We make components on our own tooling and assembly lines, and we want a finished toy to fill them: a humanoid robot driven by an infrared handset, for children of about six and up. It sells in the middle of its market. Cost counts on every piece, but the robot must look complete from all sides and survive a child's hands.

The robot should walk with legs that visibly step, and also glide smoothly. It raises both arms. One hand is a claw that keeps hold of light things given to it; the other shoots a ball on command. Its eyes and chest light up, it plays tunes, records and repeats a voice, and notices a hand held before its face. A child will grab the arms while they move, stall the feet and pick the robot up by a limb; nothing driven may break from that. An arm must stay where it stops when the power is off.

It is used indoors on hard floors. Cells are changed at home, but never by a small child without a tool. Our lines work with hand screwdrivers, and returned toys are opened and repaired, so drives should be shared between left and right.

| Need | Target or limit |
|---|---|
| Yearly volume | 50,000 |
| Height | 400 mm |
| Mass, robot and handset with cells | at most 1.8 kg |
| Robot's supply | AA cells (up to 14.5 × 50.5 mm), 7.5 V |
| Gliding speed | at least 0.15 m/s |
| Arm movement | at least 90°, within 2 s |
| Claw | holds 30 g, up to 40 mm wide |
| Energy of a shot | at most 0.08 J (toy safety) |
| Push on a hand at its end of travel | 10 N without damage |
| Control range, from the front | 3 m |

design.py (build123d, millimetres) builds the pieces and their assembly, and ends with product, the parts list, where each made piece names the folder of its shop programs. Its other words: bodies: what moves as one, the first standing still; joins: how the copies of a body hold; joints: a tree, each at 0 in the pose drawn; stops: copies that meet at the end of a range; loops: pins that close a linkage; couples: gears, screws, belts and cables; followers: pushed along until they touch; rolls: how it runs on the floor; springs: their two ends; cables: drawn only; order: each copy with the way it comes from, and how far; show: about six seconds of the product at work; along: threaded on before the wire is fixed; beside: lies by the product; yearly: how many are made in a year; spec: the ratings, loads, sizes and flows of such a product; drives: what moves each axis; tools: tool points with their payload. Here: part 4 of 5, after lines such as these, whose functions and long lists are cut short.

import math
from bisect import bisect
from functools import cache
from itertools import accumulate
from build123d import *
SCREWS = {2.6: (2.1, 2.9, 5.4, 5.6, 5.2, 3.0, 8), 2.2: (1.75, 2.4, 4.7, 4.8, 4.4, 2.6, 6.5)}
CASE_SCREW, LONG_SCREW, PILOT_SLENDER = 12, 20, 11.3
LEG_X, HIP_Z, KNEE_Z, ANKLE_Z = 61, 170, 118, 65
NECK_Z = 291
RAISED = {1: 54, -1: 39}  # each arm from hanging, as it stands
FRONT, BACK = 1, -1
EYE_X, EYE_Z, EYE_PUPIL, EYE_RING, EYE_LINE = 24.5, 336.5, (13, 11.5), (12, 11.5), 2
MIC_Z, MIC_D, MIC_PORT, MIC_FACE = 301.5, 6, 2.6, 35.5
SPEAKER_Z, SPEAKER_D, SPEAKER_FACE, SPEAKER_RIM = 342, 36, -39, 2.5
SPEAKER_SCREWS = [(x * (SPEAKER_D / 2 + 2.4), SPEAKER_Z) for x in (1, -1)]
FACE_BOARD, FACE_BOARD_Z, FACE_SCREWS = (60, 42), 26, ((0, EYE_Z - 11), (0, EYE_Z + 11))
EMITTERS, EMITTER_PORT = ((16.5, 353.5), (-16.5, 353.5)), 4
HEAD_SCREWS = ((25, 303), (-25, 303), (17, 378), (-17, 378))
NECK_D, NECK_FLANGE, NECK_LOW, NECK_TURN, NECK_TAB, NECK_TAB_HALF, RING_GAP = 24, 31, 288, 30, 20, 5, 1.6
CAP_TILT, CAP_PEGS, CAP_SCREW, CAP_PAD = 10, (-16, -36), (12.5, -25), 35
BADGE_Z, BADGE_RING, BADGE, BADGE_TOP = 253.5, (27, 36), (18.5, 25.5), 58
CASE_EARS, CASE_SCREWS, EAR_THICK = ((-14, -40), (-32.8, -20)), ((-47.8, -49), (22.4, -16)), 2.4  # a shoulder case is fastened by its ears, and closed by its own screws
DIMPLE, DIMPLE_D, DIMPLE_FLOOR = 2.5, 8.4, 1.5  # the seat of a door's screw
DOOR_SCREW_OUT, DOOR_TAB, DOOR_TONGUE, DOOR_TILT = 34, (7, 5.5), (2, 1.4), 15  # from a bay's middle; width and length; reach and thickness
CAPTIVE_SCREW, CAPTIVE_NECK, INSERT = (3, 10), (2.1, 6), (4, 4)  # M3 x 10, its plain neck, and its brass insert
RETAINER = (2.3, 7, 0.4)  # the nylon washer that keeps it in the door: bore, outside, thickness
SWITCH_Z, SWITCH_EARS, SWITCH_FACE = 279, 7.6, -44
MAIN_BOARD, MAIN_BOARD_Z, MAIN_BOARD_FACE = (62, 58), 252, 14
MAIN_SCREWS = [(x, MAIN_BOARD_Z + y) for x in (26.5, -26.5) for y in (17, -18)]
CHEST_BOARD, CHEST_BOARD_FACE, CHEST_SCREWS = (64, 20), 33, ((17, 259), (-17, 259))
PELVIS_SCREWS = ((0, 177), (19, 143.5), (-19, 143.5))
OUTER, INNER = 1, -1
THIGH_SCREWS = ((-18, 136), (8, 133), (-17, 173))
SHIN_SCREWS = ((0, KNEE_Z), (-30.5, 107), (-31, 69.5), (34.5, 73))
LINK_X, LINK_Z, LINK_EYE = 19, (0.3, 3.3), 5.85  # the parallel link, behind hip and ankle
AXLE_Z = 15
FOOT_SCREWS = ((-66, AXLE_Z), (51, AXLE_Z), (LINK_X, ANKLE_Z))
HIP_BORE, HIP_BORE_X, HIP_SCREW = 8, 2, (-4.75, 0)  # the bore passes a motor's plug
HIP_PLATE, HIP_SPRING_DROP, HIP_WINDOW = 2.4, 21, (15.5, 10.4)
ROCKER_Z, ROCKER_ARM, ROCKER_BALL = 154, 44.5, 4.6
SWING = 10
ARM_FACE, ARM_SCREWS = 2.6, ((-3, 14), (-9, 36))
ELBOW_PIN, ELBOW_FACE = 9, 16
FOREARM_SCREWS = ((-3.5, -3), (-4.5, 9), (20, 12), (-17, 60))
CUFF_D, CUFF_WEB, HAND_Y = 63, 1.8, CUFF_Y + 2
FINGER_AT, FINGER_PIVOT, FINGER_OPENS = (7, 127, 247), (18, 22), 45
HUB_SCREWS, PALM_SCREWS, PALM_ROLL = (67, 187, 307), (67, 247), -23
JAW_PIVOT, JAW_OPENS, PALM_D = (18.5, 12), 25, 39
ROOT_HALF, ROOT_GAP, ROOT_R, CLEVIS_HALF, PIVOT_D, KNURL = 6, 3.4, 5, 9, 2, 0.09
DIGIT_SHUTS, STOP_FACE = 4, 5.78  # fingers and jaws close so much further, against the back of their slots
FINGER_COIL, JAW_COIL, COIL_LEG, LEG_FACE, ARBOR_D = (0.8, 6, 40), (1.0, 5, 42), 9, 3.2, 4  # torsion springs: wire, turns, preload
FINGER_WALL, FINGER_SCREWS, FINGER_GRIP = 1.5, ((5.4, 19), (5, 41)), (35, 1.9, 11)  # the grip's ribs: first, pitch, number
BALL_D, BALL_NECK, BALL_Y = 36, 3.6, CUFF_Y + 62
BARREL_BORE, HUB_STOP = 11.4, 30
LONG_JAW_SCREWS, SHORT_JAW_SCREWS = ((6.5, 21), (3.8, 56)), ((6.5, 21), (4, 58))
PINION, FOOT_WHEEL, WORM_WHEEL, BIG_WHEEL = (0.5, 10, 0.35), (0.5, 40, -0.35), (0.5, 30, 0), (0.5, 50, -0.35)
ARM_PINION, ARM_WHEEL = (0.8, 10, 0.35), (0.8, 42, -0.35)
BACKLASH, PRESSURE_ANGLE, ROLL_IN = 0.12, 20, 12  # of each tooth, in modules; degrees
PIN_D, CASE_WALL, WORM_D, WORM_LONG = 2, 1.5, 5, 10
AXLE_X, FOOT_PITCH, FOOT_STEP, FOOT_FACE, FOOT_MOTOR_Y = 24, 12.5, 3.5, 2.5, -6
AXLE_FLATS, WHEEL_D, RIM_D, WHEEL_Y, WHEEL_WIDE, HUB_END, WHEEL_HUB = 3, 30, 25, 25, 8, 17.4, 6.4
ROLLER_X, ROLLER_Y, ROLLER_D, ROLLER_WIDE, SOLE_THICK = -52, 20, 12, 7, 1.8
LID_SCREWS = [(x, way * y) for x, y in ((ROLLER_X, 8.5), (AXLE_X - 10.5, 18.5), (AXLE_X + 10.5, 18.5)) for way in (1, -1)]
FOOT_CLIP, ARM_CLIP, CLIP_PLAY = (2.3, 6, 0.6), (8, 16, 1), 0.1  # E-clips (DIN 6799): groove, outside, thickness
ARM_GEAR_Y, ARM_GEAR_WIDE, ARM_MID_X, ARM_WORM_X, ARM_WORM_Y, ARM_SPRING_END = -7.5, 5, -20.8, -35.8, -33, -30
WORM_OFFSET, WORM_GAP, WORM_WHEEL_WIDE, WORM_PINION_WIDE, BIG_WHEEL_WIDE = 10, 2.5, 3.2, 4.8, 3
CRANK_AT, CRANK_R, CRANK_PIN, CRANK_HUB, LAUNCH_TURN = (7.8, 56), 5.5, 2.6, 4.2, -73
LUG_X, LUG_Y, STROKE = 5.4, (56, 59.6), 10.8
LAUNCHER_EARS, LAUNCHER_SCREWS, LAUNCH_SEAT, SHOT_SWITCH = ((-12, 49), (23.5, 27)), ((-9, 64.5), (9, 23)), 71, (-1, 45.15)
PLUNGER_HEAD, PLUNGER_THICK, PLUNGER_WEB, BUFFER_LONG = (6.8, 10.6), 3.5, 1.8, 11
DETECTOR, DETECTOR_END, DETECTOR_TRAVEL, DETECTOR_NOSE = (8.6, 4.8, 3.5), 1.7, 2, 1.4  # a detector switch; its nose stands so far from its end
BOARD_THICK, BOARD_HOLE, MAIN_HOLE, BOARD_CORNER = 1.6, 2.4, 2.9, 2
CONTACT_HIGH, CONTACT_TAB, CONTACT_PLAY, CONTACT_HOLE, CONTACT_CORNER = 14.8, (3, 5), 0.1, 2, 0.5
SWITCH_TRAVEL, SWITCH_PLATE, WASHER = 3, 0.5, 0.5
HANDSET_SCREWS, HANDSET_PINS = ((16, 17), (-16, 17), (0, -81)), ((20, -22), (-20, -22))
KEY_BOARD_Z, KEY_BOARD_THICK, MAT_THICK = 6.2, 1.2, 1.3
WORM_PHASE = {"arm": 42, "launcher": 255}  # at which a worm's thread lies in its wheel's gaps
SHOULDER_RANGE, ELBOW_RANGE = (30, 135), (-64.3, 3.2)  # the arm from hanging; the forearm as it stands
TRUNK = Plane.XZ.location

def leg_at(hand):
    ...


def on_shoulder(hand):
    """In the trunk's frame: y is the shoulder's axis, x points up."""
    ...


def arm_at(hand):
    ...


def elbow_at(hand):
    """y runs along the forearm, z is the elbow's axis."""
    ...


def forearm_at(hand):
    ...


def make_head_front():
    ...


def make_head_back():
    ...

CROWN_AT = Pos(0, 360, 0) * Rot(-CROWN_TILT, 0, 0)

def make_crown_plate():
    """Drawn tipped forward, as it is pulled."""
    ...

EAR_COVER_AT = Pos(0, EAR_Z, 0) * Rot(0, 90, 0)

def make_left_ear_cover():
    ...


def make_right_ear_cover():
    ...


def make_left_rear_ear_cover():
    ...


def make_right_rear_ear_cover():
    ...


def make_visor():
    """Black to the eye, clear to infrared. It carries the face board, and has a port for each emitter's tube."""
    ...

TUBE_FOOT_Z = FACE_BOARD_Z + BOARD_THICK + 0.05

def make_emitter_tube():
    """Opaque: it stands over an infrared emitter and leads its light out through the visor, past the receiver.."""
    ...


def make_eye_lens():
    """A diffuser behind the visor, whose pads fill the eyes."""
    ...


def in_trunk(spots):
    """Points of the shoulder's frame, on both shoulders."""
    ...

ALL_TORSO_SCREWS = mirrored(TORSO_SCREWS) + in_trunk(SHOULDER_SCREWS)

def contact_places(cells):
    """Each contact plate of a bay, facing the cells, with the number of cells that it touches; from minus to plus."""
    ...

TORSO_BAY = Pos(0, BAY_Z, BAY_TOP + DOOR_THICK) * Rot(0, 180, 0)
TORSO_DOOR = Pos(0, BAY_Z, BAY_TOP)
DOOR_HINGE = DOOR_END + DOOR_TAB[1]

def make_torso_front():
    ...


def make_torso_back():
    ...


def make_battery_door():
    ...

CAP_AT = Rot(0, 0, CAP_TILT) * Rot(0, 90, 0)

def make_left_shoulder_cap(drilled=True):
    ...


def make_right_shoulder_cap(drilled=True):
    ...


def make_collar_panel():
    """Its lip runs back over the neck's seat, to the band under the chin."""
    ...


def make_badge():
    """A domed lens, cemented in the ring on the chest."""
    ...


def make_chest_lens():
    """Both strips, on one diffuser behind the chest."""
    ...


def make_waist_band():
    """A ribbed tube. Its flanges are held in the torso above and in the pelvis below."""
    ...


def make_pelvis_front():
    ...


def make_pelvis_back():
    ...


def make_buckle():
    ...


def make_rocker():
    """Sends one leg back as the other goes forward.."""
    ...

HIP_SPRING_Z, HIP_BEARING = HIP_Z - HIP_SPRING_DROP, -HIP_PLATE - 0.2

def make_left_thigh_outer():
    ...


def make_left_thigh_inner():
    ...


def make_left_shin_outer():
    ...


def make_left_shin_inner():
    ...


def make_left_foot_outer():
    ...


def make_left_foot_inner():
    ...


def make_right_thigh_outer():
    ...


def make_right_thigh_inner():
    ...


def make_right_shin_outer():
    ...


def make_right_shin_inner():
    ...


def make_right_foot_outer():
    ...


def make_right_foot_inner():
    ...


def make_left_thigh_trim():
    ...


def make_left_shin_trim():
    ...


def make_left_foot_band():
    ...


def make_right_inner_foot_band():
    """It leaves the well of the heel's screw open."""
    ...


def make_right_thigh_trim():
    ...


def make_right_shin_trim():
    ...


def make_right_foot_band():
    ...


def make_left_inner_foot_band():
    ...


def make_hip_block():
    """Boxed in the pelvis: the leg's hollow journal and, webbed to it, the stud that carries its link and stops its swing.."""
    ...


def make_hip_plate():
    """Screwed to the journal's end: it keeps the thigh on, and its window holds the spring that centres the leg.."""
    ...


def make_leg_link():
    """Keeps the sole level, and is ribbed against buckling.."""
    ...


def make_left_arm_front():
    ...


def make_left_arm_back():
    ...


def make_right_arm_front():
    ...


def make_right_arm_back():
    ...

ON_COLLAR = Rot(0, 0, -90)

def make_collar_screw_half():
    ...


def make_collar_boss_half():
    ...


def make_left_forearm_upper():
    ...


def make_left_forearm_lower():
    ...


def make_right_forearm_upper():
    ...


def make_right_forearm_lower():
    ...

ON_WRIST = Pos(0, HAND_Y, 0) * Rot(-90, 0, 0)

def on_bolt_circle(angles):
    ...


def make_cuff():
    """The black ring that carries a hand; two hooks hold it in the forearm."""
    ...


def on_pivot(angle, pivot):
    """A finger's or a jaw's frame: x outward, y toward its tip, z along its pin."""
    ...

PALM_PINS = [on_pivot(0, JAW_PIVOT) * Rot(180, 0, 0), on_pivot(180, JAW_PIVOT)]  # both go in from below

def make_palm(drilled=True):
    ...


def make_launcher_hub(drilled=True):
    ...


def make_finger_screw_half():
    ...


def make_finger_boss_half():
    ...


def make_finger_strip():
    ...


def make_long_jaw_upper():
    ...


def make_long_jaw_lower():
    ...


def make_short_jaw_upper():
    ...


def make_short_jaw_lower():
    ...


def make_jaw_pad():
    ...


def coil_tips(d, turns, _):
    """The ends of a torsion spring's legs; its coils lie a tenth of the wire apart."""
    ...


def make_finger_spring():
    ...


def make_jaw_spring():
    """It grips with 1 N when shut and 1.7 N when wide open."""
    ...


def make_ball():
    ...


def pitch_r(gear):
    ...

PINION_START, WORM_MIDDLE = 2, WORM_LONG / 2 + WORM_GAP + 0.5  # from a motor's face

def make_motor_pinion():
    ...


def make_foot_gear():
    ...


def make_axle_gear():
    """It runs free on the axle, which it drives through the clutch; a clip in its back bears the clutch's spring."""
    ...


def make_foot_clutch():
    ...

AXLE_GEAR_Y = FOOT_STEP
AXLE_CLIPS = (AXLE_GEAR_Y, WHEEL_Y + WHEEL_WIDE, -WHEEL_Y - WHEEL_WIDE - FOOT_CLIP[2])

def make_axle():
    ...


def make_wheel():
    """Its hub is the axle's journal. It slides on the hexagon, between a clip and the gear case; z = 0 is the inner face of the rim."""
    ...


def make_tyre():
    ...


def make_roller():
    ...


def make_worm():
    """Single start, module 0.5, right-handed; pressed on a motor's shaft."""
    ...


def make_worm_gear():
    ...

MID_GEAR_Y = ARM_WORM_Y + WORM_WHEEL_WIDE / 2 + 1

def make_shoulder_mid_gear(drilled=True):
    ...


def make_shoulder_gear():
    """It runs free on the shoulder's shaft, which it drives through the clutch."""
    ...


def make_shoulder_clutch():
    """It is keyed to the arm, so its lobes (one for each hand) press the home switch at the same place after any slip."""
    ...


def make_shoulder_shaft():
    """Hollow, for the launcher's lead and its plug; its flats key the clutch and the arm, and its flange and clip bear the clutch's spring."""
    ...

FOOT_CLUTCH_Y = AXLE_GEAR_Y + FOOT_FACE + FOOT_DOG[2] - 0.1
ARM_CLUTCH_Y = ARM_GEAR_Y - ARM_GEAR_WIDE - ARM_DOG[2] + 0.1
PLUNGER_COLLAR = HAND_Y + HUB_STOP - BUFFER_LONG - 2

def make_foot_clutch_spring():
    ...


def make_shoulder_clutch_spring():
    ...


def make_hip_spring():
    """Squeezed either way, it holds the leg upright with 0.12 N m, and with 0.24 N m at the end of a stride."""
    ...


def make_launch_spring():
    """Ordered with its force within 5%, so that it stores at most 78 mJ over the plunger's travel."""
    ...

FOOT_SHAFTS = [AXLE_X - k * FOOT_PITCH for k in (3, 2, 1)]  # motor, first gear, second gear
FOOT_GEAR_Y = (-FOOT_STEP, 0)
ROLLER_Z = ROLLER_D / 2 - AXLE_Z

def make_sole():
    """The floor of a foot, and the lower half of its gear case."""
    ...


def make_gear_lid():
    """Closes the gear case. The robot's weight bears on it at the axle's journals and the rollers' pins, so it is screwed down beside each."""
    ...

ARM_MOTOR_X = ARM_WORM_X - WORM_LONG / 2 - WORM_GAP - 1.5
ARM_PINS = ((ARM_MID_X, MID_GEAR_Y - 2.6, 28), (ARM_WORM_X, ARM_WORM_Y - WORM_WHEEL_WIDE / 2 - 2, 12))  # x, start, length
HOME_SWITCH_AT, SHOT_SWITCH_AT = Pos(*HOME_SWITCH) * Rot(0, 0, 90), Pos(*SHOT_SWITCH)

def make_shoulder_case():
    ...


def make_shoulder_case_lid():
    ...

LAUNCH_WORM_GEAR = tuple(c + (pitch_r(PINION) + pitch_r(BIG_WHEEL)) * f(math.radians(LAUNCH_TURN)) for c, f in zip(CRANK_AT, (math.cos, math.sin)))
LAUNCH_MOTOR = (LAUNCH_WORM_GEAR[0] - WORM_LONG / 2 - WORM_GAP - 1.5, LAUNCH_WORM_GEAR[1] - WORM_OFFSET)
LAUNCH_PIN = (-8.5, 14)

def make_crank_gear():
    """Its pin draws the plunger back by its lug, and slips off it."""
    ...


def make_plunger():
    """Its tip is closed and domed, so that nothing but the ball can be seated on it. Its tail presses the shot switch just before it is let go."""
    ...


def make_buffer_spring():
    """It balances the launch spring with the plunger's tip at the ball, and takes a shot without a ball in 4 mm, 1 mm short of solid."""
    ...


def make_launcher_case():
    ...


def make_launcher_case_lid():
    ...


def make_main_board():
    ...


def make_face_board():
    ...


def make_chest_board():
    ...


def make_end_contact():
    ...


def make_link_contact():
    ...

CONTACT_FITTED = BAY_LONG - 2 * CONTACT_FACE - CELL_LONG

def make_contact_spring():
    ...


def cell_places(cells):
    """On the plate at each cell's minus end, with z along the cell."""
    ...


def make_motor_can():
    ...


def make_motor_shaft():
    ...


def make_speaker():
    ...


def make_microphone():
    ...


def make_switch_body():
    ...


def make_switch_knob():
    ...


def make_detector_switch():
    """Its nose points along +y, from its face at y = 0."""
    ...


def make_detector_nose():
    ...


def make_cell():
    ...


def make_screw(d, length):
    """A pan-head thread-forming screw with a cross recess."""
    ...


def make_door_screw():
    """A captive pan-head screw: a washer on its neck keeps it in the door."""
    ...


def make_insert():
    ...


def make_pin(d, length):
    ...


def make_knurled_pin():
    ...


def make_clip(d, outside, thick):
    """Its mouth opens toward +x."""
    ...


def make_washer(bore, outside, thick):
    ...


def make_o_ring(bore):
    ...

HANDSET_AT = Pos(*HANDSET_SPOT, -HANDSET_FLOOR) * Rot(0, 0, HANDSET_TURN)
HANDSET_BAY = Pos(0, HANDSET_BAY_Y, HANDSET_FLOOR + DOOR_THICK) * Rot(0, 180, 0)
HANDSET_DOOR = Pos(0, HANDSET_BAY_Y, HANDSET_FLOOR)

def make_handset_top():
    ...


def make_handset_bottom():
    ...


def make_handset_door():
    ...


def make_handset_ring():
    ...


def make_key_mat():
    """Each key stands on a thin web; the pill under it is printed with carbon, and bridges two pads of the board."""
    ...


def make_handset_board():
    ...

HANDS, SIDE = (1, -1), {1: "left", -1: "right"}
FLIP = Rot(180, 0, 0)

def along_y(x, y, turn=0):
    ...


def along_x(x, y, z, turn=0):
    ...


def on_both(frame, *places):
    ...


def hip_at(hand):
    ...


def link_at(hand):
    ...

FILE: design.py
def hip_plate_at(hand):
    return leg_at(hand) * Pos(0, HIP_Z, min(0, -hand * HIP_PLATE))


def hip_spring_at(hand):
    return leg_at(hand) * along_x(-HIP_WINDOW[0] / 2, HIP_SPRING_Z, -hand * HIP_PLATE / 2)


def foot_drive_at(hand):
    return Pos(hand * LEG_X, 0, AXLE_Z) * Rot(0, 0, 90)


def shoulder_at(hand):
    return TRUNK * on_shoulder(hand)


ARM_STAGE, WORM_STAGE = ARM_WHEEL[1] / ARM_PINION[1], BIG_WHEEL[1] / PINION[1]
ARM_TURNS = [hand * (90 - RAISED[hand]) for hand in HANDS]


def arm_gears(x, y, ratio):
    return [shoulder_at(hand) * along_y(x, y, ratio * turn) for hand, turn in zip(HANDS, ARM_TURNS)]


def wrist_at(hand):
    return forearm_at(hand) * ON_WRIST


LAUNCHER, PALM_AT = forearm_at(1), wrist_at(-1) * Rot(0, 0, PALM_ROLL)
FINGERS = [wrist_at(1) * on_pivot(angle, FINGER_PIVOT) for angle in FINGER_AT]
JAWS = [PALM_AT * on_pivot(angle, JAW_PIVOT) for angle in (0, 180)]
WHEELS = on_both(foot_drive_at, along_y(AXLE_X, WHEEL_Y), along_y(AXLE_X, -WHEEL_Y) * FLIP)
FOOT_CLIPS = on_both(foot_drive_at, *(along_y(AXLE_X, y) for y in AXLE_CLIPS))
ARM_CLIPS = on_both(arm_at, along_y(0, ARM_GEAR_Y, 90))
PIVOT_PINS = FINGERS + [PALM_AT * at for at in PALM_PINS]
ROLLERS = on_both(foot_drive_at, *(Pos(0, 0, ROLLER_Z) * along_y(ROLLER_X, y) for y in (ROLLER_Y, -ROLLER_Y)))
FOOT_GEARS = on_both(foot_drive_at, *(along_y(x, y) for x, y in zip(FOOT_SHAFTS[1:], FOOT_GEAR_Y)))
MID_GEARS, WORM_GEARS = arm_gears(ARM_MID_X, MID_GEAR_Y, -ARM_STAGE), arm_gears(ARM_WORM_X, ARM_WORM_Y, ARM_STAGE * WORM_STAGE)
WORM_GEARS.append(LAUNCHER * Pos(*LAUNCH_WORM_GEAR) * Rot(0, 0, LAUNCH_TURN + 180) * FLIP)
CRANK_PLACE = LAUNCHER * Pos(*CRANK_AT) * Rot(0, 0, LAUNCH_TURN + 72)
MOTORS = on_both(foot_drive_at, along_y(FOOT_SHAFTS[0], FOOT_MOTOR_Y, 90)) + on_both(shoulder_at, along_x(ARM_MOTOR_X, ARM_WORM_Y, WORM_OFFSET, 90))
MOTORS.append(LAUNCHER * along_x(*LAUNCH_MOTOR, 0))
WORM_TURNS = [*(WORM_PHASE["arm"] - WORM_WHEEL[1] * WORM_STAGE * ARM_STAGE * turn for turn in ARM_TURNS), WORM_PHASE["launcher"]]
WORMS = [at * Pos(0, 0, WORM_MIDDLE) * Rot(0, 0, turn) for at, turn in zip(MOTORS[2:], WORM_TURNS)]
DETECTORS = [*on_both(shoulder_at, HOME_SWITCH_AT), LAUNCHER * SHOT_SWITCH_AT]
ROCKER_AT = Pos(0, 0, ROCKER_Z)
BAYS = {"robot": (TRUNK * TORSO_BAY, 5), "handset": (HANDSET_AT * HANDSET_BAY, 2)}
DOORS = {"robot": TRUNK * TORSO_DOOR, "handset": HANDSET_AT * HANDSET_DOOR}
DOOR_SCREWS = [at * Pos(0, -DOOR_SCREW_OUT, DIMPLE) * FLIP for at in DOORS.values()]
INSERTS = [at * Pos(0, 0, -CAPTIVE_NECK[1]) for at in DOOR_SCREWS]
CONTACTS = {count: {key: [at * place * Pos(0, 0, CONTACT_PLAY) for place, n in contact_places(cells) if n == count] for key, (at, cells) in BAYS.items()} for count in (1, 2)}
CELLS = {key: [at * place for place in cell_places(cells)] for key, (at, cells) in BAYS.items()}
SWITCH_AT, SPEAKER_AT, MIC_AT = (TRUNK * Pos(0, y, z) for y, z in ((SWITCH_Z, SWITCH_FACE), (SPEAKER_Z, SPEAKER_FACE), (MIC_Z, MIC_FACE)))
MAIN_BOARD_AT = TRUNK * Pos(0, MAIN_BOARD_Z, MAIN_BOARD_FACE) * Rot(0, 180, 0)
FACE_BOARD_AT, CHEST_BOARD_AT, KEY_BOARD_AT = TRUNK * Pos(0, EYE_Z, FACE_BOARD_Z), TRUNK * Pos(0, BADGE_Z, CHEST_BOARD_FACE), HANDSET_AT * Pos(0, 0, KEY_BOARD_Z)
BALL_AT = LAUNCHER * Pos(0, BALL_Y) * Rot(0, 40, 0)


def heads_at(frame, spots, z, way):
    """Screws whose heads bear at z, and look along z that way."""
    return [frame * Pos(x, y, z) * Rot(90 - 90 * way, 0, 0) for x, y in spots]


def in_wells(frame, spots, heads, size=2.6):
    return heads_at(frame, spots, heads * SCREWS[size][5], heads)


# Fasteners, by what they hold
SCREW_8 = {"long jaw": in_wells(JAWS[0], LONG_JAW_SCREWS, -1), "short jaw": in_wells(JAWS[1], SHORT_JAW_SCREWS, 1), "caps": heads_at(TRUNK, in_trunk([CAP_SCREW]), -CAP_PAD, -1),
           "launcher case": heads_at(LAUNCHER, LAUNCHER_SCREWS, EAR_THICK, 1)}
SCREW_12 = {"launcher": heads_at(LAUNCHER, LAUNCHER_EARS, EAR_THICK, 1), "torso": in_wells(TRUNK, ALL_TORSO_SCREWS, BACK)}
SCREW_20 = {"head": in_wells(TRUNK, HEAD_SCREWS, BACK), "pelvis": in_wells(TRUNK, PELVIS_SCREWS, BACK), "main board": heads_at(TRUNK, MAIN_SCREWS, MAIN_BOARD_FACE - BOARD_THICK, -1)}
SCREW_6 = {"chest board": heads_at(TRUNK, CHEST_SCREWS, CHEST_BOARD_FACE, -1), "switch": heads_at(SWITCH_AT, ((SWITCH_EARS, 0), (-SWITCH_EARS, 0)), SWITCH_PLATE, 1),
           "face board": heads_at(TRUNK, FACE_SCREWS, FACE_BOARD_Z, -1), "speaker": heads_at(TRUNK, SPEAKER_SCREWS, SPEAKER_FACE + SPEAKER_RIM + WASHER, 1),
           "handset": in_wells(HANDSET_AT, HANDSET_SCREWS, -1, 2.2), **{f"finger {k}": in_wells(at, FINGER_SCREWS, 1, 2.2) for k, at in enumerate(FINGERS, 1)}}
for hand, side in SIDE.items():
    for table, part, spots in ((SCREW_8, "thigh", THIGH_SCREWS), (SCREW_12, "shin", SHIN_SCREWS), (SCREW_20, "foot", FOOT_SCREWS)):
        table[f"{side} {part}"] = in_wells(leg_at(hand), spots, hand * INNER)
    SCREW_8 |= {f"{side} link": heads_at(hip_at(hand), [(LINK_X, 0)], LINK_Z[1] + 0.3 + WASHER, 1), f"{side} hip plate": heads_at(hip_at(hand), [HIP_SCREW], 0, 1),
                f"{side} lid": heads_at(foot_drive_at(hand), LID_SCREWS, CASE_WALL + 0.3, 1), f"{side} case": heads_at(shoulder_at(hand), CASE_SCREWS, -EAR_THICK, -1),
                f"{side} arm": in_wells(arm_at(hand), ARM_SCREWS, hand), f"{side} collar": in_wells(elbow_at(hand), [(0, 0)], -1),
                f"{side} hand": heads_at(wrist_at(hand), on_bolt_circle(HUB_SCREWS if hand > 0 else PALM_SCREWS), -CUFF_WEB, -1)}
    SCREW_12[f"{side} forearm"] = in_wells(forearm_at(hand), FOREARM_SCREWS, hand)
    SCREW_20[f"{side} shoulder drive"] = heads_at(shoulder_at(hand), CASE_EARS, hand * EAR_THICK, hand)
WASHERS = [at * Pos(0, 0, -WASHER) for at in SCREW_8["left link"] + SCREW_8["right link"] + SCREW_6["speaker"]]


def every(table):
    return [at for places in table.values() for at in places]


def each(piece, places):
    return [at * piece for at in places]


if __name__ == "__main__":
    short_pin = make_pin(PIN_D, 12)
    assembly = Compound(children=[
        TRUNK * make_torso_front(),  # Torso front-1
        TRUNK * make_torso_back(),  # Torso back-1
        TRUNK * make_collar_panel(),  # Collar panel-1
        TRUNK * Pos(0, BADGE_Z, BADGE_TOP - 2) * make_badge(),  # Badge-1
        TRUNK * make_chest_lens(),  # Chest lens-1
        shoulder_at(1) * CAP_AT * make_left_shoulder_cap(),  # Left shoulder cap-1
        shoulder_at(-1) * CAP_AT * make_right_shoulder_cap(),  # Right shoulder cap-1
        DOORS["robot"] * make_battery_door(),  # Battery door-1
        TRUNK * make_waist_band(),  # Waist band-1
        TRUNK * make_pelvis_front(),  # Pelvis front-1
        TRUNK * make_pelvis_back(),  # Pelvis back-1
        TRUNK * make_buckle(),  # Buckle-1
        ROCKER_AT * make_rocker(),  # Rocker-1
        TRUNK * make_head_front(),  # Head front-1
        TRUNK * make_head_back(),  # Head back-1
        TRUNK * CROWN_AT * make_crown_plate(),  # Crown plate-1
        TRUNK * EAR_COVER_AT * make_left_ear_cover(),  # Left ear cover-1

        TRUNK * Rot(0, 180, 0) * EAR_COVER_AT * make_right_ear_cover(),  # Right ear cover-1
        TRUNK * EAR_COVER_AT * make_left_rear_ear_cover(),  # Left rear ear cover-1
        TRUNK * Rot(0, 180, 0) * EAR_COVER_AT * make_right_rear_ear_cover(),  # Right rear ear cover-1
        TRUNK * make_visor(),  # Visor-1
        TRUNK * make_eye_lens(),  # Eye lens-1
        *each(make_emitter_tube(), [TRUNK * Pos(x, y, TUBE_FOOT_Z) for x, y in EMITTERS]),  # Emitter tube
        Pos(0, 0, NECK_Z + RING_GAP / 2) * make_o_ring(NECK_D),  # Neck ring-1
        *each(make_hip_block(), on_both(hip_at)),  # Hip block
        *each(make_hip_plate(), on_both(hip_plate_at)),  # Hip plate
        *each(make_hip_spring(), on_both(hip_spring_at)),  # Hip spring
        *each(make_leg_link(), on_both(link_at)),  # Leg link
        leg_at(1) * make_left_thigh_outer(),  # Left thigh outer-1
        leg_at(1) * make_left_thigh_inner(),  # Left thigh inner-1
        leg_at(1) * make_left_thigh_trim(),  # Left thigh trim-1
        leg_at(1) * make_left_shin_outer(),  # Left shin outer-1
        leg_at(1) * make_left_shin_inner(),  # Left shin inner-1
        leg_at(1) * make_left_shin_trim(),  # Left shin trim-1
        leg_at(1) * make_left_foot_outer(),  # Left foot outer-1
        leg_at(1) * make_left_foot_inner(),  # Left foot inner-1
        leg_at(-1) * make_right_thigh_outer(),  # Right thigh outer-1
        leg_at(-1) * make_right_thigh_inner(),  # Right thigh inner-1
        leg_at(-1) * make_right_thigh_trim(),  # Right thigh trim-1
        leg_at(-1) * make_right_shin_outer(),  # Right shin outer-1
        leg_at(-1) * make_right_shin_inner(),  # Right shin inner-1
        leg_at(-1) * make_right_shin_trim(),  # Right shin trim-1
        leg_at(-1) * make_right_foot_outer(),  # Right foot outer-1
        leg_at(-1) * make_right_foot_inner(),  # Right foot inner-1
        leg_at(1) * make_left_foot_band(),  # Left foot band-1
        leg_at(1) * make_left_inner_foot_band(),  # Left inner foot band-1
        leg_at(-1) * make_right_foot_band(),  # Right foot band-1
        leg_at(-1) * make_right_inner_foot_band(),  # Right inner foot band-1
        *each(make_sole(), on_both(foot_drive_at)),  # Sole
        *each(make_gear_lid(), on_both(foot_drive_at)),  # Gear lid
        *each(make_motor_can(), MOTORS),  # Motor
        *each(make_motor_shaft(), MOTORS),  # Motor shaft
        *each(make_motor_pinion(), on_both(foot_drive_at, along_y(FOOT_SHAFTS[0], FOOT_MOTOR_Y + PINION_START))),  # Motor pinion
        *each(make_foot_gear(), FOOT_GEARS),  # Foot gear
        *each(short_pin, [at * Pos(0, 0, -2.75) for at in FOOT_GEARS]),  # Gear pin
        *each(make_axle(), on_both(foot_drive_at, along_y(AXLE_X, 0))),  # Axle
        *each(make_axle_gear(), on_both(foot_drive_at, along_y(AXLE_X, AXLE_GEAR_Y))),  # Axle gear
        *each(make_foot_clutch(), on_both(foot_drive_at, along_y(AXLE_X, FOOT_CLUTCH_Y))),  # Foot clutch
        *each(make_foot_clutch_spring(), on_both(foot_drive_at, along_y(AXLE_X, FOOT_CLUTCH_Y + 2))),  # Foot clutch spring
        *each(make_clip(*FOOT_CLIP), FOOT_CLIPS),  # Axle clip
        *each(make_wheel(), WHEELS),  # Wheel
        *each(make_tyre(), WHEELS),  # Tyre
        *each(make_roller(), ROLLERS),  # Roller
        *each(short_pin, [at * Pos(0, 0, -6) for at in ROLLERS]),  # Roller pin
        *each(make_shoulder_case(), on_both(shoulder_at)),  # Shoulder case
        *each(make_shoulder_case_lid(), on_both(shoulder_at)),  # Shoulder case lid
        *each(make_worm(), WORMS),  # Worm
        *each(make_worm_gear(), WORM_GEARS),  # Worm gear
        *each(short_pin, on_both(shoulder_at, along_y(*ARM_PINS[1][:2]))),  # Worm gear pin
        *each(make_shoulder_mid_gear(), MID_GEARS),  # Shoulder mid gear
        *each(make_pin(PIN_D, ARM_PINS[0][2]), on_both(shoulder_at, along_y(*ARM_PINS[0][:2]))),  # Mid gear pin
        *each(make_shoulder_gear(), on_both(arm_at, along_y(0, ARM_GEAR_Y - ARM_GEAR_WIDE))),  # Shoulder gear
        *each(make_shoulder_clutch(), on_both(arm_at, along_y(0, ARM_CLUTCH_Y))),  # Shoulder clutch
        *each(make_shoulder_clutch_spring(), on_both(arm_at, along_y(0, ARM_SPRING_END))),  # Shoulder clutch spring
        *each(make_shoulder_shaft(), on_both(arm_at)),  # Shoulder shaft
        *each(make_clip(*ARM_CLIP), ARM_CLIPS),  # Shoulder clip
        arm_at(1) * make_left_arm_front(),  # Left arm front-1
        arm_at(1) * make_left_arm_back(),  # Left arm back-1
        arm_at(-1) * make_right_arm_front(),  # Right arm front-1
        arm_at(-1) * make_right_arm_back(),  # Right arm back-1
        *each(make_o_ring(9), on_both(elbow_at, *(Pos(0, 0, way * (ELBOW_FACE + RING_GAP / 2)) for way in (1, -1)))),  # Elbow ring
        *each(make_collar_screw_half(), on_both(elbow_at, ON_COLLAR)),  # Collar screw half
        *each(make_collar_boss_half(), on_both(elbow_at, ON_COLLAR)),  # Collar boss half
        forearm_at(1) * make_left_forearm_upper(),  # Left forearm upper-1
        forearm_at(1) * make_left_forearm_lower(),  # Left forearm lower-1
        forearm_at(-1) * make_right_forearm_upper(),  # Right forearm upper-1
        forearm_at(-1) * make_right_forearm_lower(),  # Right forearm lower-1
        *each(make_cuff(), on_both(wrist_at)),  # Cuff
        PALM_AT * make_palm(),  # Palm-1
        JAWS[0] * make_long_jaw_upper(),  # Long jaw upper-1
        JAWS[0] * make_long_jaw_lower(),  # Long jaw lower-1
        JAWS[1] * make_short_jaw_upper(),  # Short jaw upper-1
        JAWS[1] * make_short_jaw_lower(),  # Short jaw lower-1
        JAWS[1] * make_jaw_pad(),  # Jaw pad-1
        wrist_at(1) * make_launcher_hub(),  # Launcher hub-1
        *each(make_finger_screw_half(), FINGERS),  # Finger screw half
        *each(make_finger_boss_half(), FINGERS),  # Finger boss half
        *each(make_finger_strip(), FINGERS),  # Finger strip
        *each(make_finger_spring(), FINGERS),  # Finger spring
        *each(make_jaw_spring(), JAWS),  # Jaw spring
        *each(make_knurled_pin(), [at * Pos(0, 0, -CLEVIS_HALF) for at in PIVOT_PINS]),  # Finger pin
        LAUNCHER * make_launcher_case(),  # Launcher case-1
        LAUNCHER * make_launcher_case_lid(),  # Launcher case lid-1
        CRANK_PLACE * make_crank_gear(),  # Crank gear-1
        *each(make_pin(PIN_D, LAUNCH_PIN[1]), [LAUNCHER * Pos(*spot, LAUNCH_PIN[0]) for spot in (CRANK_AT, LAUNCH_WORM_GEAR)]),  # Launcher pin
        LAUNCHER * make_plunger(),  # Plunger-1
        LAUNCHER * along_y(0, LAUNCH_SEAT) * make_launch_spring(),  # Launch spring-1
        wrist_at(1) * Pos(0, 0, HUB_STOP - BUFFER_LONG) * make_buffer_spring(),  # Buffer spring-1
        BALL_AT * make_ball(),  # Ball-1
        MAIN_BOARD_AT * make_main_board(),  # Main board-1
        FACE_BOARD_AT * make_face_board(),  # Face board-1
        CHEST_BOARD_AT * make_chest_board(),  # Chest board-1
        SPEAKER_AT * make_speaker(),  # Speaker-1
        MIC_AT * make_microphone(),  # Microphone-1
        SWITCH_AT * make_switch_body(),  # Switch-1
        SWITCH_AT * Pos(SWITCH_TRAVEL / 2, 0) * make_switch_knob(),  # Switch knob-1
        *each(make_detector_switch(), DETECTORS),  # Detector switch
        *each(make_detector_nose(), DETECTORS),  # Detector nose
        *each(make_end_contact(), every(CONTACTS[1])),  # End contact
        *each(make_link_contact(), every(CONTACTS[2])),  # Link contact
        *each(make_contact_spring(), every(CELLS)),  # Contact spring
        *each(make_cell(), [at * Pos(0, 0, CONTACT_FITTED) for at in every(CELLS)]),  # Cell
        HANDSET_AT * make_handset_top(),  # Handset top-1
        HANDSET_AT * make_handset_bottom(),  # Handset bottom-1
        HANDSET_AT * make_handset_ring(),  # Handset ring-1
        DOORS["handset"] * make_handset_door(),  # Handset door-1
        HANDSET_AT * make_key_mat(),  # Key mat-1
        KEY_BOARD_AT * make_handset_board(),  # Handset board-1
        *each(make_screw(2.6, 8), every(SCREW_8)),  # Screw
        *each(make_screw(2.6, CASE_SCREW), every(SCREW_12)),  # Case screw
        *each(make_screw(2.6, LONG_SCREW), every(SCREW_20)),  # Long screw
        *each(make_screw(2.2, 6.5), every(SCREW_6)),  # Small screw
        *each(make_washer(3.2, 7, WASHER), WASHERS),  # Washer
        *each(make_door_screw(), DOOR_SCREWS),  # Door screw
        *each(make_washer(*RETAINER), INSERTS),  # Door washer
        *each(make_insert(), INSERTS),  # Door insert
    ])


# ---------------------------------------------------------------- the product

WHITE, ORANGE, BLACK, NATURAL = "white plastic", "#e2531b plastic", "black plastic", "#efe9d8 plastic"
MADE = {
    ("ABS", WHITE): ["Torso front", "Torso back", "Battery door", "Pelvis front", "Pelvis back", "Head front", "Head back", "Palm", "Sole", "Handset top", "Handset bottom", "Handset door",
                     *(f"{side} {part}" for side in ("Left", "Right") for part in ("thigh outer", "thigh inner", "shin outer", "shin inner", "foot outer", "foot inner",
                                                                                   "arm front", "arm back", "forearm upper", "forearm lower"))],
    ("ABS", ORANGE): ["Collar panel", "Waist band", "Buckle", "Crown plate", "Collar screw half", "Collar boss half", "Launcher hub", "Finger screw half",
                      "Finger boss half", "Long jaw upper", "Long jaw lower", "Short jaw upper", "Short jaw lower",
                      *(f"{side} {part}" for side in ("Left", "Right") for part in ("ear cover", "rear ear cover", "shoulder cap", "thigh trim", "shin trim", "foot band", "inner foot band"))],
    ("ABS", BLACK): ["Cuff", "Finger strip", "Jaw pad", "Handset ring", "Emitter tube"],
    ("ABS", "grey plastic"): ["Gear lid", "Shoulder case", "Shoulder case lid", "Launcher case", "Launcher case lid", "Wheel"],
    ("PC", BLACK): ["Visor"],
    ("PC", ORANGE): ["Eye lens", "Chest lens", "Badge"],
    ("acetal (POM)", NATURAL): ["Rocker", "Hip block", "Hip plate", "Leg link", "Motor pinion", "Foot gear", "Axle gear", "Foot clutch", "Roller", "Worm", "Worm gear", "Shoulder mid gear",
                                "Shoulder gear", "Shoulder clutch", "Shoulder shaft", "Crank gear"],
    ("acetal (POM)", BLACK): ["Plunger"],
    ("TPE", "black rubber"): ["Tyre"],
    ("silicone", ORANGE): ["Key mat"],
    ("HDPE", "#cf2418 plastic"): ["Ball"],
    ("free-cutting steel 11SMnPb30", "steel"): ["Axle"],
    ("spring steel", "steel"): ["Foot clutch spring", "Shoulder clutch spring", "Launch spring", "Buffer spring", "Hip spring", "Finger spring", "Jaw spring"],
    ("spring steel", "nickel"): ["Contact spring"],
    ("brass C260", "nickel"): ["End contact", "Link contact"],
    ("FR4", "green"): ["Main board", "Face board", "Chest board", "Handset board"],
}
MOTOR, SWITCH = "130-size DC motor 6 V 9000 rpm 1.2 A stall, with varistor and knurled shaft", "slide switch SPDT with mounting ears, 30 V 2 A"
DETECTOR_SWITCH = "detector switch SPST-NO 8.6 x 4.8 x 3.5, spring return, 2 mm travel, 0.3 N, 30 V 0.1 A"
BOUGHT = {
    "Screw": {"bought": "TAPPING 2.6x8"}, "Case screw": {"bought": f"TAPPING 2.6x{CASE_SCREW}"}, "Long screw": {"bought": f"TAPPING 2.6x{LONG_SCREW}"}, "Small screw": {"bought": "TAPPING 2.2x6.5"},
    "Door screw": {"bought": "captive pan-head screw M3 x 10, DIN 7964", "material": "steel", "finish": "nickel", "grams": 0.8,
                   "threads": [{"male": True, "d": CAPTIVE_SCREW[0], "pitch": 0.5, "from": [0, 0, -CAPTIVE_NECK[1]], "to": [0, 0, -CAPTIVE_SCREW[1]]}]},
    "Door washer": {"bought": "push-on retaining washer for M3, nylon, {} x {} x {}".format(*RETAINER), "material": "PA6", "finish": NATURAL, "grams": 0.02, "flexible": True},
    "Door insert": {"bought": f"INSERT M{CAPTIVE_SCREW[0]}x{INSERT[1]}"},
    "Detector switch": {"bought": DETECTOR_SWITCH, "material": "PA6", "finish": BLACK, "grams": 0.25}, "Detector nose": {"bought": DETECTOR_SWITCH, "material": "acetal (POM)", "finish": NATURAL, "grams": 0.02},
    "Washer": {"bought": "ISO7089 M3"}, "Neck ring": {"bought": f"ORING {NECK_D}x2"}, "Elbow ring": {"bought": "ORING 9x2"}, "Cell": {"bought": "CELL AA", "grams": 23},
    **{name: {"bought": f"ISO2338 {PIN_D}x12"} for name in ("Gear pin", "Roller pin", "Worm gear pin")},
    "Mid gear pin": {"bought": f"ISO2338 {PIN_D}x{ARM_PINS[0][2]}"}, "Launcher pin": {"bought": f"ISO2338 {PIN_D}x{LAUNCH_PIN[1]}"},
    "Finger pin": {"bought": f"hinge pin {PIVOT_D} x {2 * CLEVIS_HALF}, knurled at one end", "material": "steel", "finish": "nickel", "grams": 0.45},
    "Axle clip": {"bought": f"DIN6799 {FOOT_CLIP[0]}"}, "Shoulder clip": {"bought": f"DIN6799 {ARM_CLIP[0]}"},
    "Motor": {"bought": MOTOR, "material": "steel", "finish": "zinc steel", "grams": 16}, "Motor shaft": {"bought": MOTOR, "material": "steel", "finish": "steel", "grams": 0.8},
    "Switch": {"bought": SWITCH, "material": "steel", "finish": "zinc steel", "grams": 1.2}, "Switch knob": {"bought": SWITCH, "material": "PA6", "finish": BLACK, "grams": 0.2},
    "Speaker": {"bought": "speaker 36 mm, 8 ohm 0.5 W", "material": "steel", "finish": BLACK, "grams": 8},
    "Microphone": {"bought": "electret microphone 6 x 2.7", "material": "aluminium", "finish": "aluminium", "grams": 0.3},
}
PIECES = {name: {"folder": name.lower().replace(" ", "_"), "material": material, "finish": finish} for (material, finish), names in MADE.items() for name in names} | BOUGHT

PIECES["Finger spring"]["flexible"] = True


def names(piece, *numbers):
    return [f"{piece}-{n}" for n in numbers]


def copies(number, *pieces):
    return [f"{piece}-{number}" for piece in pieces]


def numbered(piece, table):
    starts = accumulate((len(places) for places in table.values()), initial=1)
    return {key: names(piece, *range(start, start + len(places))) for (key, places), start in zip(table.items(), starts)}


def point(frame, *spot):
    return [round(v, 3) for v in (frame * Pos(*spot or (0, 0))).position]


def toward(frame, *way):
    return [round(v, 6) for v in (frame * Pos(*way)).position - frame.position]


FASTENERS = {"Screw": SCREW_8, "Case screw": SCREW_12, "Long screw": SCREW_20, "Small screw": SCREW_6}
SCREWED = {key: screws for piece, table in FASTENERS.items() for key, screws in numbered(piece, table).items()}
END_CONTACTS, LINK_CONTACTS = numbered("End contact", CONTACTS[1]), numbered("Link contact", CONTACTS[2])
CONTACT_SPRINGS, CELL_COPIES = numbered("Contact spring", CELLS), numbered("Cell", CELLS)
BODIES, JOINTS, JOINS, COUPLES, LOOPS, STOPS, SPRINGS, FOLLOWERS, DRIVES = {"trunk": ["Torso front-1"]}, [], [], [], [], [], [], [], []


def joint(name, on, frame, way, members, kind="hinge", **more):
    """A body, and the joint of the same name that it moves on."""
    BODIES[name] = members
    JOINTS.append({"name": name, "type": kind, "on": on, "moves": name, "at": point(frame), "axis": toward(frame, *way), **more})


def geared(name, on, frame, members, drive, ratio, mate):
    joint(name, on, frame, UP, members)
    COUPLES.append({"follows": name, "drive": drive, "ratio": ratio, "between": [members[0], mate]})


def join(how, first, *others):
    JOINS.extend([first, other, how] for other in others)


def motor(name, on, number, gear, drive, ratio, mate):
    geared(name, on, MOTORS[number - 1], [gear, f"Motor shaft-{number}"], drive, ratio, mate)
    join("press", gear, f"Motor shaft-{number}")


def detector(name, on, number, cam):
    nose, case = copies(number, "Detector nose", "Detector switch")
    joint(name, on, DETECTORS[number - 1], ALONG, [nose], "slide", range=[-DETECTOR_TRAVEL, 0])
    STOPS.extend({"joint": name, "at": end, "between": [nose, case]} for end in (-DETECTOR_TRAVEL, 0))
    FOLLOWERS.append({"joint": name, "between": [nose, cam], "toward": 1})


DIGIT_SPRINGS = [*((spring, FINGER_COIL) for spring in names("Finger spring", 1, 2, 3)), *((spring, JAW_COIL) for spring in names("Jaw spring", 1, 2))]


def sprung_digit(name, on, number, frame, opens, members, base, **more):
    joint(name, on, frame, DOWN, members, range=[-DIGIT_SHUTS, opens], **more)
    STOPS.extend({"joint": name, "at": end, "between": [members[0], base]} for end in (-DIGIT_SHUTS, opens))
    spring, sizes = DIGIT_SPRINGS[number - 1]
    fixed, moving = coil_tips(*sizes)
    SPRINGS.append({"copy": spring, "from": [on, point(frame, *fixed)], "to": [name, point(frame, *moving)]})
    join("press", base, f"Finger pin-{number}")


UP, DOWN, ALONG, AGAINST, ACROSS, BEHIND = (0, 0, 1), (0, 0, -1), (0, 1, 0), (0, -1, 0), (1, 0, 0), (-1, 0, 0)
WORLD = Pos()
REAR_EAR_COVERS = copies(1, "Left rear ear cover", "Right rear ear cover")
joint("neck", "trunk", Pos(0, 0, NECK_Z), UP, [*copies(1, "Head front", "Head back", "Crown plate", "Left ear cover", "Right ear cover", "Visor", "Eye lens", "Face board", "Speaker", "Microphone"),
                                               *REAR_EAR_COVERS, *names("Emitter tube", 1, 2), *SCREWED["head"], *SCREWED["face board"], *SCREWED["speaker"], *names("Washer", 3, 4)],
      range=[-NECK_TURN, NECK_TURN], holds_by=["Neck ring-1", "Head front-1"])
STOPS += [{"joint": "neck", "at": end, "between": ["Head front-1", "Torso front-1"]} for end in (-NECK_TURN, NECK_TURN)]
joint("rocker", "trunk", ROCKER_AT, UP, ["Rocker-1"])
joint("switch", "trunk", SWITCH_AT, ACROSS, ["Switch knob-1"], "slide", range=[-SWITCH_TRAVEL, 0])
STOPS += [{"joint": "switch", "at": end, "between": ["Switch knob-1", "Switch-1"]} for end in (-SWITCH_TRAVEL, 0)]
for n, (hand, side) in enumerate(SIDE.items(), 1):
    Side, pair, drive = side.title(), (2 * n - 1, 2 * n), foot_drive_at(hand)
    hip, ankle, link, wheels, shoulder, elbow = (f"{side} {part}" for part in ("hip", "ankle", "link", "wheels", "shoulder", "elbow"))
    halves = {part: copies(1, f"{Side} {part} outer", f"{Side} {part} inner") for part in ("thigh", "shin", "foot")}
    # A hip has no motor: the feet, driven in turn, swing it against its spring, which brings the legs together again
    joint(hip, "trunk", hip_at(hand), (0, 0, hand), [*halves["thigh"], *halves["shin"], *copies(1, f"{Side} thigh trim", f"{Side} shin trim"), *SCREWED[f"{side} thigh"], *SCREWED[f"{side} shin"]],
          range=[-SWING, SWING])
    SPRINGS.append({"copy": f"Hip spring-{n}", "from": ["trunk", point(hip_spring_at(hand))], "to": [hip, point(hip_spring_at(hand), 0, 0, HIP_WINDOW[0])], "window": True})
    bands = copies(1, f"{Side} foot band", f"{Side} inner foot band")
    joint(ankle, hip, leg_at(hand) * Pos(0, ANKLE_Z), UP, [*halves["foot"], *bands, *copies(n, "Sole", "Gear lid", "Motor"), *names("Gear pin", *pair),
                                                           *names("Roller pin", *pair), *SCREWED[f"{side} foot"], *SCREWED[f"{side} lid"]])
    joint(link, "trunk", leg_at(hand) * Pos(LINK_X, HIP_Z), UP, [f"Leg link-{n}"])
    LOOPS += [{"between": [link, ankle], "at": point(link_at(hand)), "axis": ACROSS},
              {"between": [hip, "rocker"], "type": "slot", "at": point(ROCKER_AT, hand * ROCKER_ARM, 0), "axis": ACROSS, "along": (hand * (HIP_Z - ROCKER_Z) / ROCKER_ARM, 0, 1)}]
    STOPS += [{"joint": hip, "at": end, "between": [halves["thigh"][1], f"Hip block-{n}"]} for end in (-SWING, SWING)]
    joint(wheels, ankle, drive * along_y(AXLE_X, 0), UP, [*copies(n, "Axle", "Axle gear", "Foot clutch", "Foot clutch spring"), *names("Wheel", *pair), *names("Tyre", *pair),
                                                            *names("Axle clip", 3 * n - 2, 3 * n - 1, 3 * n)])
    geared(f"{side} second gear", ankle, FOOT_GEARS[pair[1] - 1], [f"Foot gear-{pair[1]}"], wheels, -4, f"Axle gear-{n}")
    geared(f"{side} first gear", ankle, FOOT_GEARS[pair[0] - 1], [f"Foot gear-{pair[0]}"], f"{side} second gear", -4, f"Foot gear-{pair[1]}")
    motor(f"{side} foot motor", ankle, n, f"Motor pinion-{n}", f"{side} first gear", -4, f"Foot gear-{pair[0]}")
    for k in pair:
        joint(f"roller {k}", ankle, ROLLERS[k - 1], UP, [f"Roller-{k}"])
        join("press", f"Wheel-{k}", f"Tyre-{k}")  # the tyre is stretched over its rim
    joint(shoulder, "trunk", shoulder_at(hand), (0, -hand, 0), [*copies(1, f"{Side} arm front", f"{Side} arm back"), *names("Elbow ring", *pair), *SCREWED[f"{side} arm"],
                                                                *copies(n, "Shoulder shaft", "Shoulder gear", "Shoulder clutch", "Shoulder clutch spring", "Shoulder clip")],
          range=[end - RAISED[hand] for end in SHOULDER_RANGE])
    STOPS += [{"joint": shoulder, "at": end - RAISED[hand], "between": [f"{Side} arm {half}-1", f"Torso {half}-1"]} for end, half in zip(SHOULDER_RANGE, ("front", "back"))]
    geared(f"{side} mid gear", "trunk", MID_GEARS[n - 1], [f"Shoulder mid gear-{n}"], shoulder, ARM_STAGE * hand, f"Shoulder gear-{n}")
    detector(f"{side} home switch", "trunk", n, f"Shoulder clutch-{n}")
    geared(f"{side} worm gear", "trunk", WORM_GEARS[n - 1], [f"Worm gear-{n}"], f"{side} mid gear", -WORM_STAGE, f"Shoulder mid gear-{n}")
    motor(f"{side} arm motor", "trunk", n + 2, f"Worm-{n}", f"{side} worm gear", -30, f"Worm gear-{n}")
    joint(elbow, shoulder, elbow_at(hand), UP, [*copies(n, "Collar screw half", "Collar boss half", "Cuff"), *copies(1, f"{Side} forearm upper", f"{Side} forearm lower"),
                                                *(screw for part in ("collar", "forearm", "hand") for screw in SCREWED[f"{side} {part}"])],
          range=ELBOW_RANGE, holds_by=[f"Elbow ring-{pair[0]}", f"Collar boss half-{n}"])
    STOPS += [{"joint": elbow, "at": end, "between": [f"Collar boss half-{n}", f"{Side} arm {half}-1"]} for end, half in zip(ELBOW_RANGE, ("back", "front"))]
    # 0.9 mN m and 7,500 rpm at the motor; 64:1 to the wheels, 630:1 to the arm; the peaks are the clutches'
    DRIVES += [{"joint": wheels, "by": copies(n, "Motor", "Motor shaft"), "rated": 0.045, "peak": 0.1, "speed": 700},
               {"joint": shoulder, "by": copies(n + 2, "Motor", "Motor shaft"), "rated": 0.24, "peak": 0.4, "speed": 71}]
    for part in ("thigh", "shin"):
        join("glue", halves[part][0], f"{Side} {part} trim-1")
    for half, band in zip(halves["foot"], bands):
        join("glue", half, band)

BODIES["left elbow"] += [*copies(1, "Launcher hub", "Launcher case", "Launcher case lid", "Buffer spring"), *names("Launcher pin", 1, 2), *names("Finger pin", 1, 2, 3), "Motor-5",
                         "Detector switch-3", *SCREWED["launcher"], *SCREWED["launcher case"]]
BODIES["right elbow"] += ["Palm-1", *names("Finger pin", 4, 5)]
joint("launcher", "left elbow", CRANK_PLACE, UP, ["Crank gear-1"])
geared("launcher worm gear", "left elbow", WORM_GEARS[2], ["Worm gear-3"], "launcher", WORM_STAGE, "Crank gear-1")
motor("launcher motor", "left elbow", 5, "Worm-3", "launcher worm gear", 30, "Worm gear-3")
DRIVES.append({"joint": "launcher", "by": copies(5, "Motor", "Motor shaft"), "rated": 0.06, "peak": 0.2, "speed": 300})  # 150:1
joint("plunger", "left elbow", LAUNCHER, ALONG, ["Plunger-1"], "slide", range=[-STROKE, 0])
FOLLOWERS.append({"joint": "plunger", "between": ["Plunger-1", "Crank gear-1"], "toward": 1})
detector("shot switch", "left elbow", 3, "Plunger-1")
# The plunger rests at its buffer spring, which is no hard stop: let go, it flies 4 mm into it and strikes the ball on the way
STOPS += [{"joint": "plunger", "at": 0, "between": ["Plunger-1", "Buffer spring-1"]}, {"joint": "plunger", "at": -STROKE, "between": ["Plunger-1", "Launcher case-1"]}]
SPRINGS.append({"copy": "Launch spring-1", "from": ["left elbow", point(LAUNCHER, 0, LAUNCH_SEAT)], "to": ["plunger", point(LAUNCHER, 0, PLUNGER_COLLAR)]})
# The ball is loose: a hand pushes it in past the fingers, and it leaves them in free flight, not along a guide
joint("ball", "left elbow", LAUNCHER * Pos(0, BALL_Y), ALONG, ["Ball-1"], "slide", range=[0, 60], comes_out=True, holds_by=["Finger boss half-1", "Ball-1"])
STOPS.append({"joint": "ball", "at": 0, "between": ["Ball-1", "Launcher hub-1"]})

for n, frame in enumerate(FINGERS, 1):
    sprung_digit(f"finger {n}", "left elbow", n, frame, FINGER_OPENS, [*copies(n, "Finger boss half", "Finger screw half", "Finger strip"), *SCREWED[f"finger {n}"]], "Launcher hub-1")
    FOLLOWERS.append({"joint": f"finger {n}", "between": [f"Finger boss half-{n}", "Ball-1"], "toward": -1})
    join("glue", f"Finger boss half-{n}", f"Finger strip-{n}")
sprung_digit("long jaw", "right elbow", 4, JAWS[0], JAW_OPENS, [*copies(1, "Long jaw upper", "Long jaw lower"), *SCREWED["long jaw"]], "Palm-1", holds_by="posed")
sprung_digit("short jaw", "right elbow", 5, JAWS[1], JAW_OPENS, [*copies(1, "Short jaw upper", "Short jaw lower", "Jaw pad"), *SCREWED["short jaw"]], "Palm-1", holds_by="posed")

join("glue", "Torso front-1", "Collar panel-1", "Badge-1", "Chest lens-1")
join("glue", "Head front-1", "Crown plate-1", "Left ear cover-1", "Right ear cover-1", "Visor-1", "Microphone-1")
join("glue", "Head back-1", *REAR_EAR_COVERS)
for first, second in (("Visor", "Eye lens"), ("Pelvis front", "Buckle"), ("Short jaw upper", "Jaw pad"), ("Handset top", "Handset ring")):
    join("glue", *copies(1, first, second))
join("solder", "Handset board-1", *END_CONTACTS["handset"])
for n, (key, shell) in enumerate(zip(BAYS, ("Torso back-1", "Handset bottom-1")), 1):
    join("press", shell, f"Door insert-{n}")  # set hot
    join("snap", f"Door screw-{n}", f"Door washer-{n}")
    join("glue", shell, *END_CONTACTS[key], *LINK_CONTACTS[key])
    JOINS += [[plate, spring, "solder"] for plate, spring in zip([END_CONTACTS[key][0], *LINK_CONTACTS[key]], CONTACT_SPRINGS[key])]


# ---------------------------------------------------------------- order of assembly

def put(what, frame=None, way=UP, travel=30):
    step = {"put": [what] if isinstance(what, str) else what}
    return step | {"from": toward(frame, *way), "travel": travel} if frame else step


def group(name, *steps):
    return {"group": name, "steps": list(steps)}


def screw(key, travel=45):
    first = next(table[key][0] for table in FASTENERS.values() if key in table)
    return put(SCREWED[key], first, UP, travel)


def motor_group(number, gear):
    return group(f"motor {number}", put(copies(number, "Motor", "Motor shaft")), put(gear, MOTORS[number - 1], UP, 10))


def contact_steps(key):
    """Each plate gets its spring, and slides into its slot."""
    plates = [END_CONTACTS[key][0], *LINK_CONTACTS[key]]
    groups = [group(plate, put(plate), put(spring, at, UP, 8)) for plate, spring, at in zip(plates, CONTACT_SPRINGS[key], CELLS[key])]
    return groups, put([*(f"@{plate}" for plate in plates), END_CONTACTS[key][1]], BAYS[key][0], UP, 25)


def door_steps(key, n, lid):
    """A door's tongues are hooked in and it is swung shut. Its screw is driven through the washer, which stays on its neck from then on."""
    at, tilt = DOORS[key], Rot(DOOR_TILT, 0, 0)
    swung = {"turn": {"at": point(at, 0, DOOR_HINGE), "axis": toward(at, *ACROSS), "angle": DOOR_TILT}, "path": [toward(at * tilt, 0, -DOOR_TONGUE[0] - 0.6, 0), toward(at, 0, 0, -30)]}
    return [put(CELL_COPIES[key], at, DOWN), put(f"Door washer-{n}", at, DOWN), put(lid) | swung, put(f"Door screw-{n}", at, DOWN, 15)]


def rolled_in(what, frame, pitch_point, up, aside):
    """A wheel is held against the pinion that lies in the case, and rolled down it into its seat."""
    return put(what) | {"turn": {"at": point(frame, pitch_point, 0), "axis": toward(frame, 0, -up, 0), "angle": ROLL_IN},
                        "path": [toward(frame, aside, 0, up * aside / 2), toward(frame, 0, 0, up * 35)]}


def detector_step(number, frame, way):
    return put(copies(number, "Detector switch", "Detector nose"), frame, way, 25)


def leg_steps(hand, n):
    side, Side, (a, b), drive, leg = SIDE[hand], SIDE[hand].title(), (2 * n - 1, 2 * n), foot_drive_at(hand), leg_at(hand)
    out, back = (0, 0, hand), (0, 0, -hand)
    steps = [motor_group(n, f"Motor pinion-{n}")]
    for k in (a, b):
        steps += [group(f"wheel {k}", put(f"Wheel-{k}"), put(f"Tyre-{k}", WHEELS[k - 1], UP, 10)),
                  group(f"roller {k}", put(f"Roller-{k}"), put(f"Roller pin-{k}", ROLLERS[k - 1], UP, 12)),
                  group(f"foot gear {k}", put(f"Foot gear-{k}"), put(f"Gear pin-{k}", drive, ALONG, 12))]
    gear_clip, *wheel_clips = names("Axle clip", 3 * n - 2, 3 * n - 1, 3 * n)
    steps += [group(f"{side} axle", put(f"Axle-{n}"), put(gear_clip, drive, BEHIND, 8),
                    *(put(part, drive, ALONG, 35) for part in (*copies(n, "Axle gear", "Foot clutch", "Foot clutch spring"), f"@wheel {a}")),
                    put(f"@wheel {b}", drive, AGAINST, 20), put(wheel_clips, drive, BEHIND, 8)),
              group(f"{side} drive", put(f"Sole-{n}"), put([f"@roller {a}", f"@roller {b}"], drive),
                    put(f"@motor {n}", drive), *(rolled_in(part, drive, x + pitch_r(PINION), 1, 0.8) for part, x in zip((f"@foot gear {a}", f"@foot gear {b}", f"@{side} axle"), FOOT_SHAFTS)),
                    put(f"Gear lid-{n}", drive), screw(f"{side} lid")),
              group(f"{side} leg", put(f"{Side} thigh inner-1"), put(f"Hip block-{n}", leg, back), put(f"Hip plate-{n}", leg, out), screw(f"{side} hip plate"), put(f"Hip spring-{n}", leg, out),
                    put(f"Leg link-{n}", leg, out), put(f"Washer-{n}", leg, out), screw(f"{side} link"),
                    put(f"{Side} thigh outer-1", leg, out), screw(f"{side} thigh"), put(f"{Side} foot outer-1", leg, out, 60), put(f"@{side} drive", leg, back, 100),
                    put(f"{Side} foot inner-1", leg, back, 60), screw(f"{side} foot", 70), put(f"{Side} foot band-1", leg, out, 60), put(f"{Side} inner foot band-1", leg, back, 60),
                    put(f"{Side} shin outer-1", leg, out, 50), put(f"{Side} shin inner-1", leg, back, 50), screw(f"{side} shin", 55),
                    put(copies(1, f"{Side} thigh trim", f"{Side} shin trim"), leg, out))]
    return steps


def digit_steps(name, first, second, trim, number, frame, way):
    built = group(name, put(first), *([put(trim, frame, way, 12)] if trim else []), put(DIGIT_SPRINGS[number - 1][0], frame, way, 15), put(second, frame, way, 15), screw(name))
    return built, [put(f"@{name}", frame, ACROSS, 25), put(f"Finger pin-{number}", PIVOT_PINS[number - 1], UP, 25)]


def hand_steps():
    fingers = [digit_steps(f"finger {n}", *copies(n, "Finger boss half", "Finger screw half", "Finger strip"), n, frame, UP) for n, frame in enumerate(FINGERS, 1)]
    jaws = [digit_steps("long jaw", "Long jaw upper-1", "Long jaw lower-1", None, 4, JAWS[0], DOWN),
            digit_steps("short jaw", *copies(1, "Short jaw upper", "Short jaw lower", "Jaw pad"), 5, JAWS[1], UP)]
    return [*(built for built, _ in fingers + jaws), motor_group(5, "Worm-3"), group("plunger", put("Plunger-1"), put("Launch spring-1") | {"path": [toward(LAUNCHER, LUG_X / 2 - 1.3, 0, 0), toward(LAUNCHER, 0, -50, 0)]}),
            group("launcher", put("Launcher case-1"), put(names("Launcher pin", 1, 2), LAUNCHER), *(put(part, LAUNCHER) for part in ("Crank gear-1", "Worm gear-3", "@motor 5", "@plunger")),
                  detector_step(3, LAUNCHER, UP), put("Launcher case lid-1", LAUNCHER), screw("launcher case")),
            group("left hand", put("Launcher hub-1"), put("Ball-1", LAUNCHER, ALONG), *(step for _, steps in fingers for step in steps), put("Buffer spring-1", wrist_at(1), DOWN), put("Cuff-1", wrist_at(1), DOWN), screw("left hand")),
            group("right hand", put("Palm-1"), *(step for _, steps in jaws for step in steps), put("Cuff-2", wrist_at(-1), DOWN), screw("right hand"))]
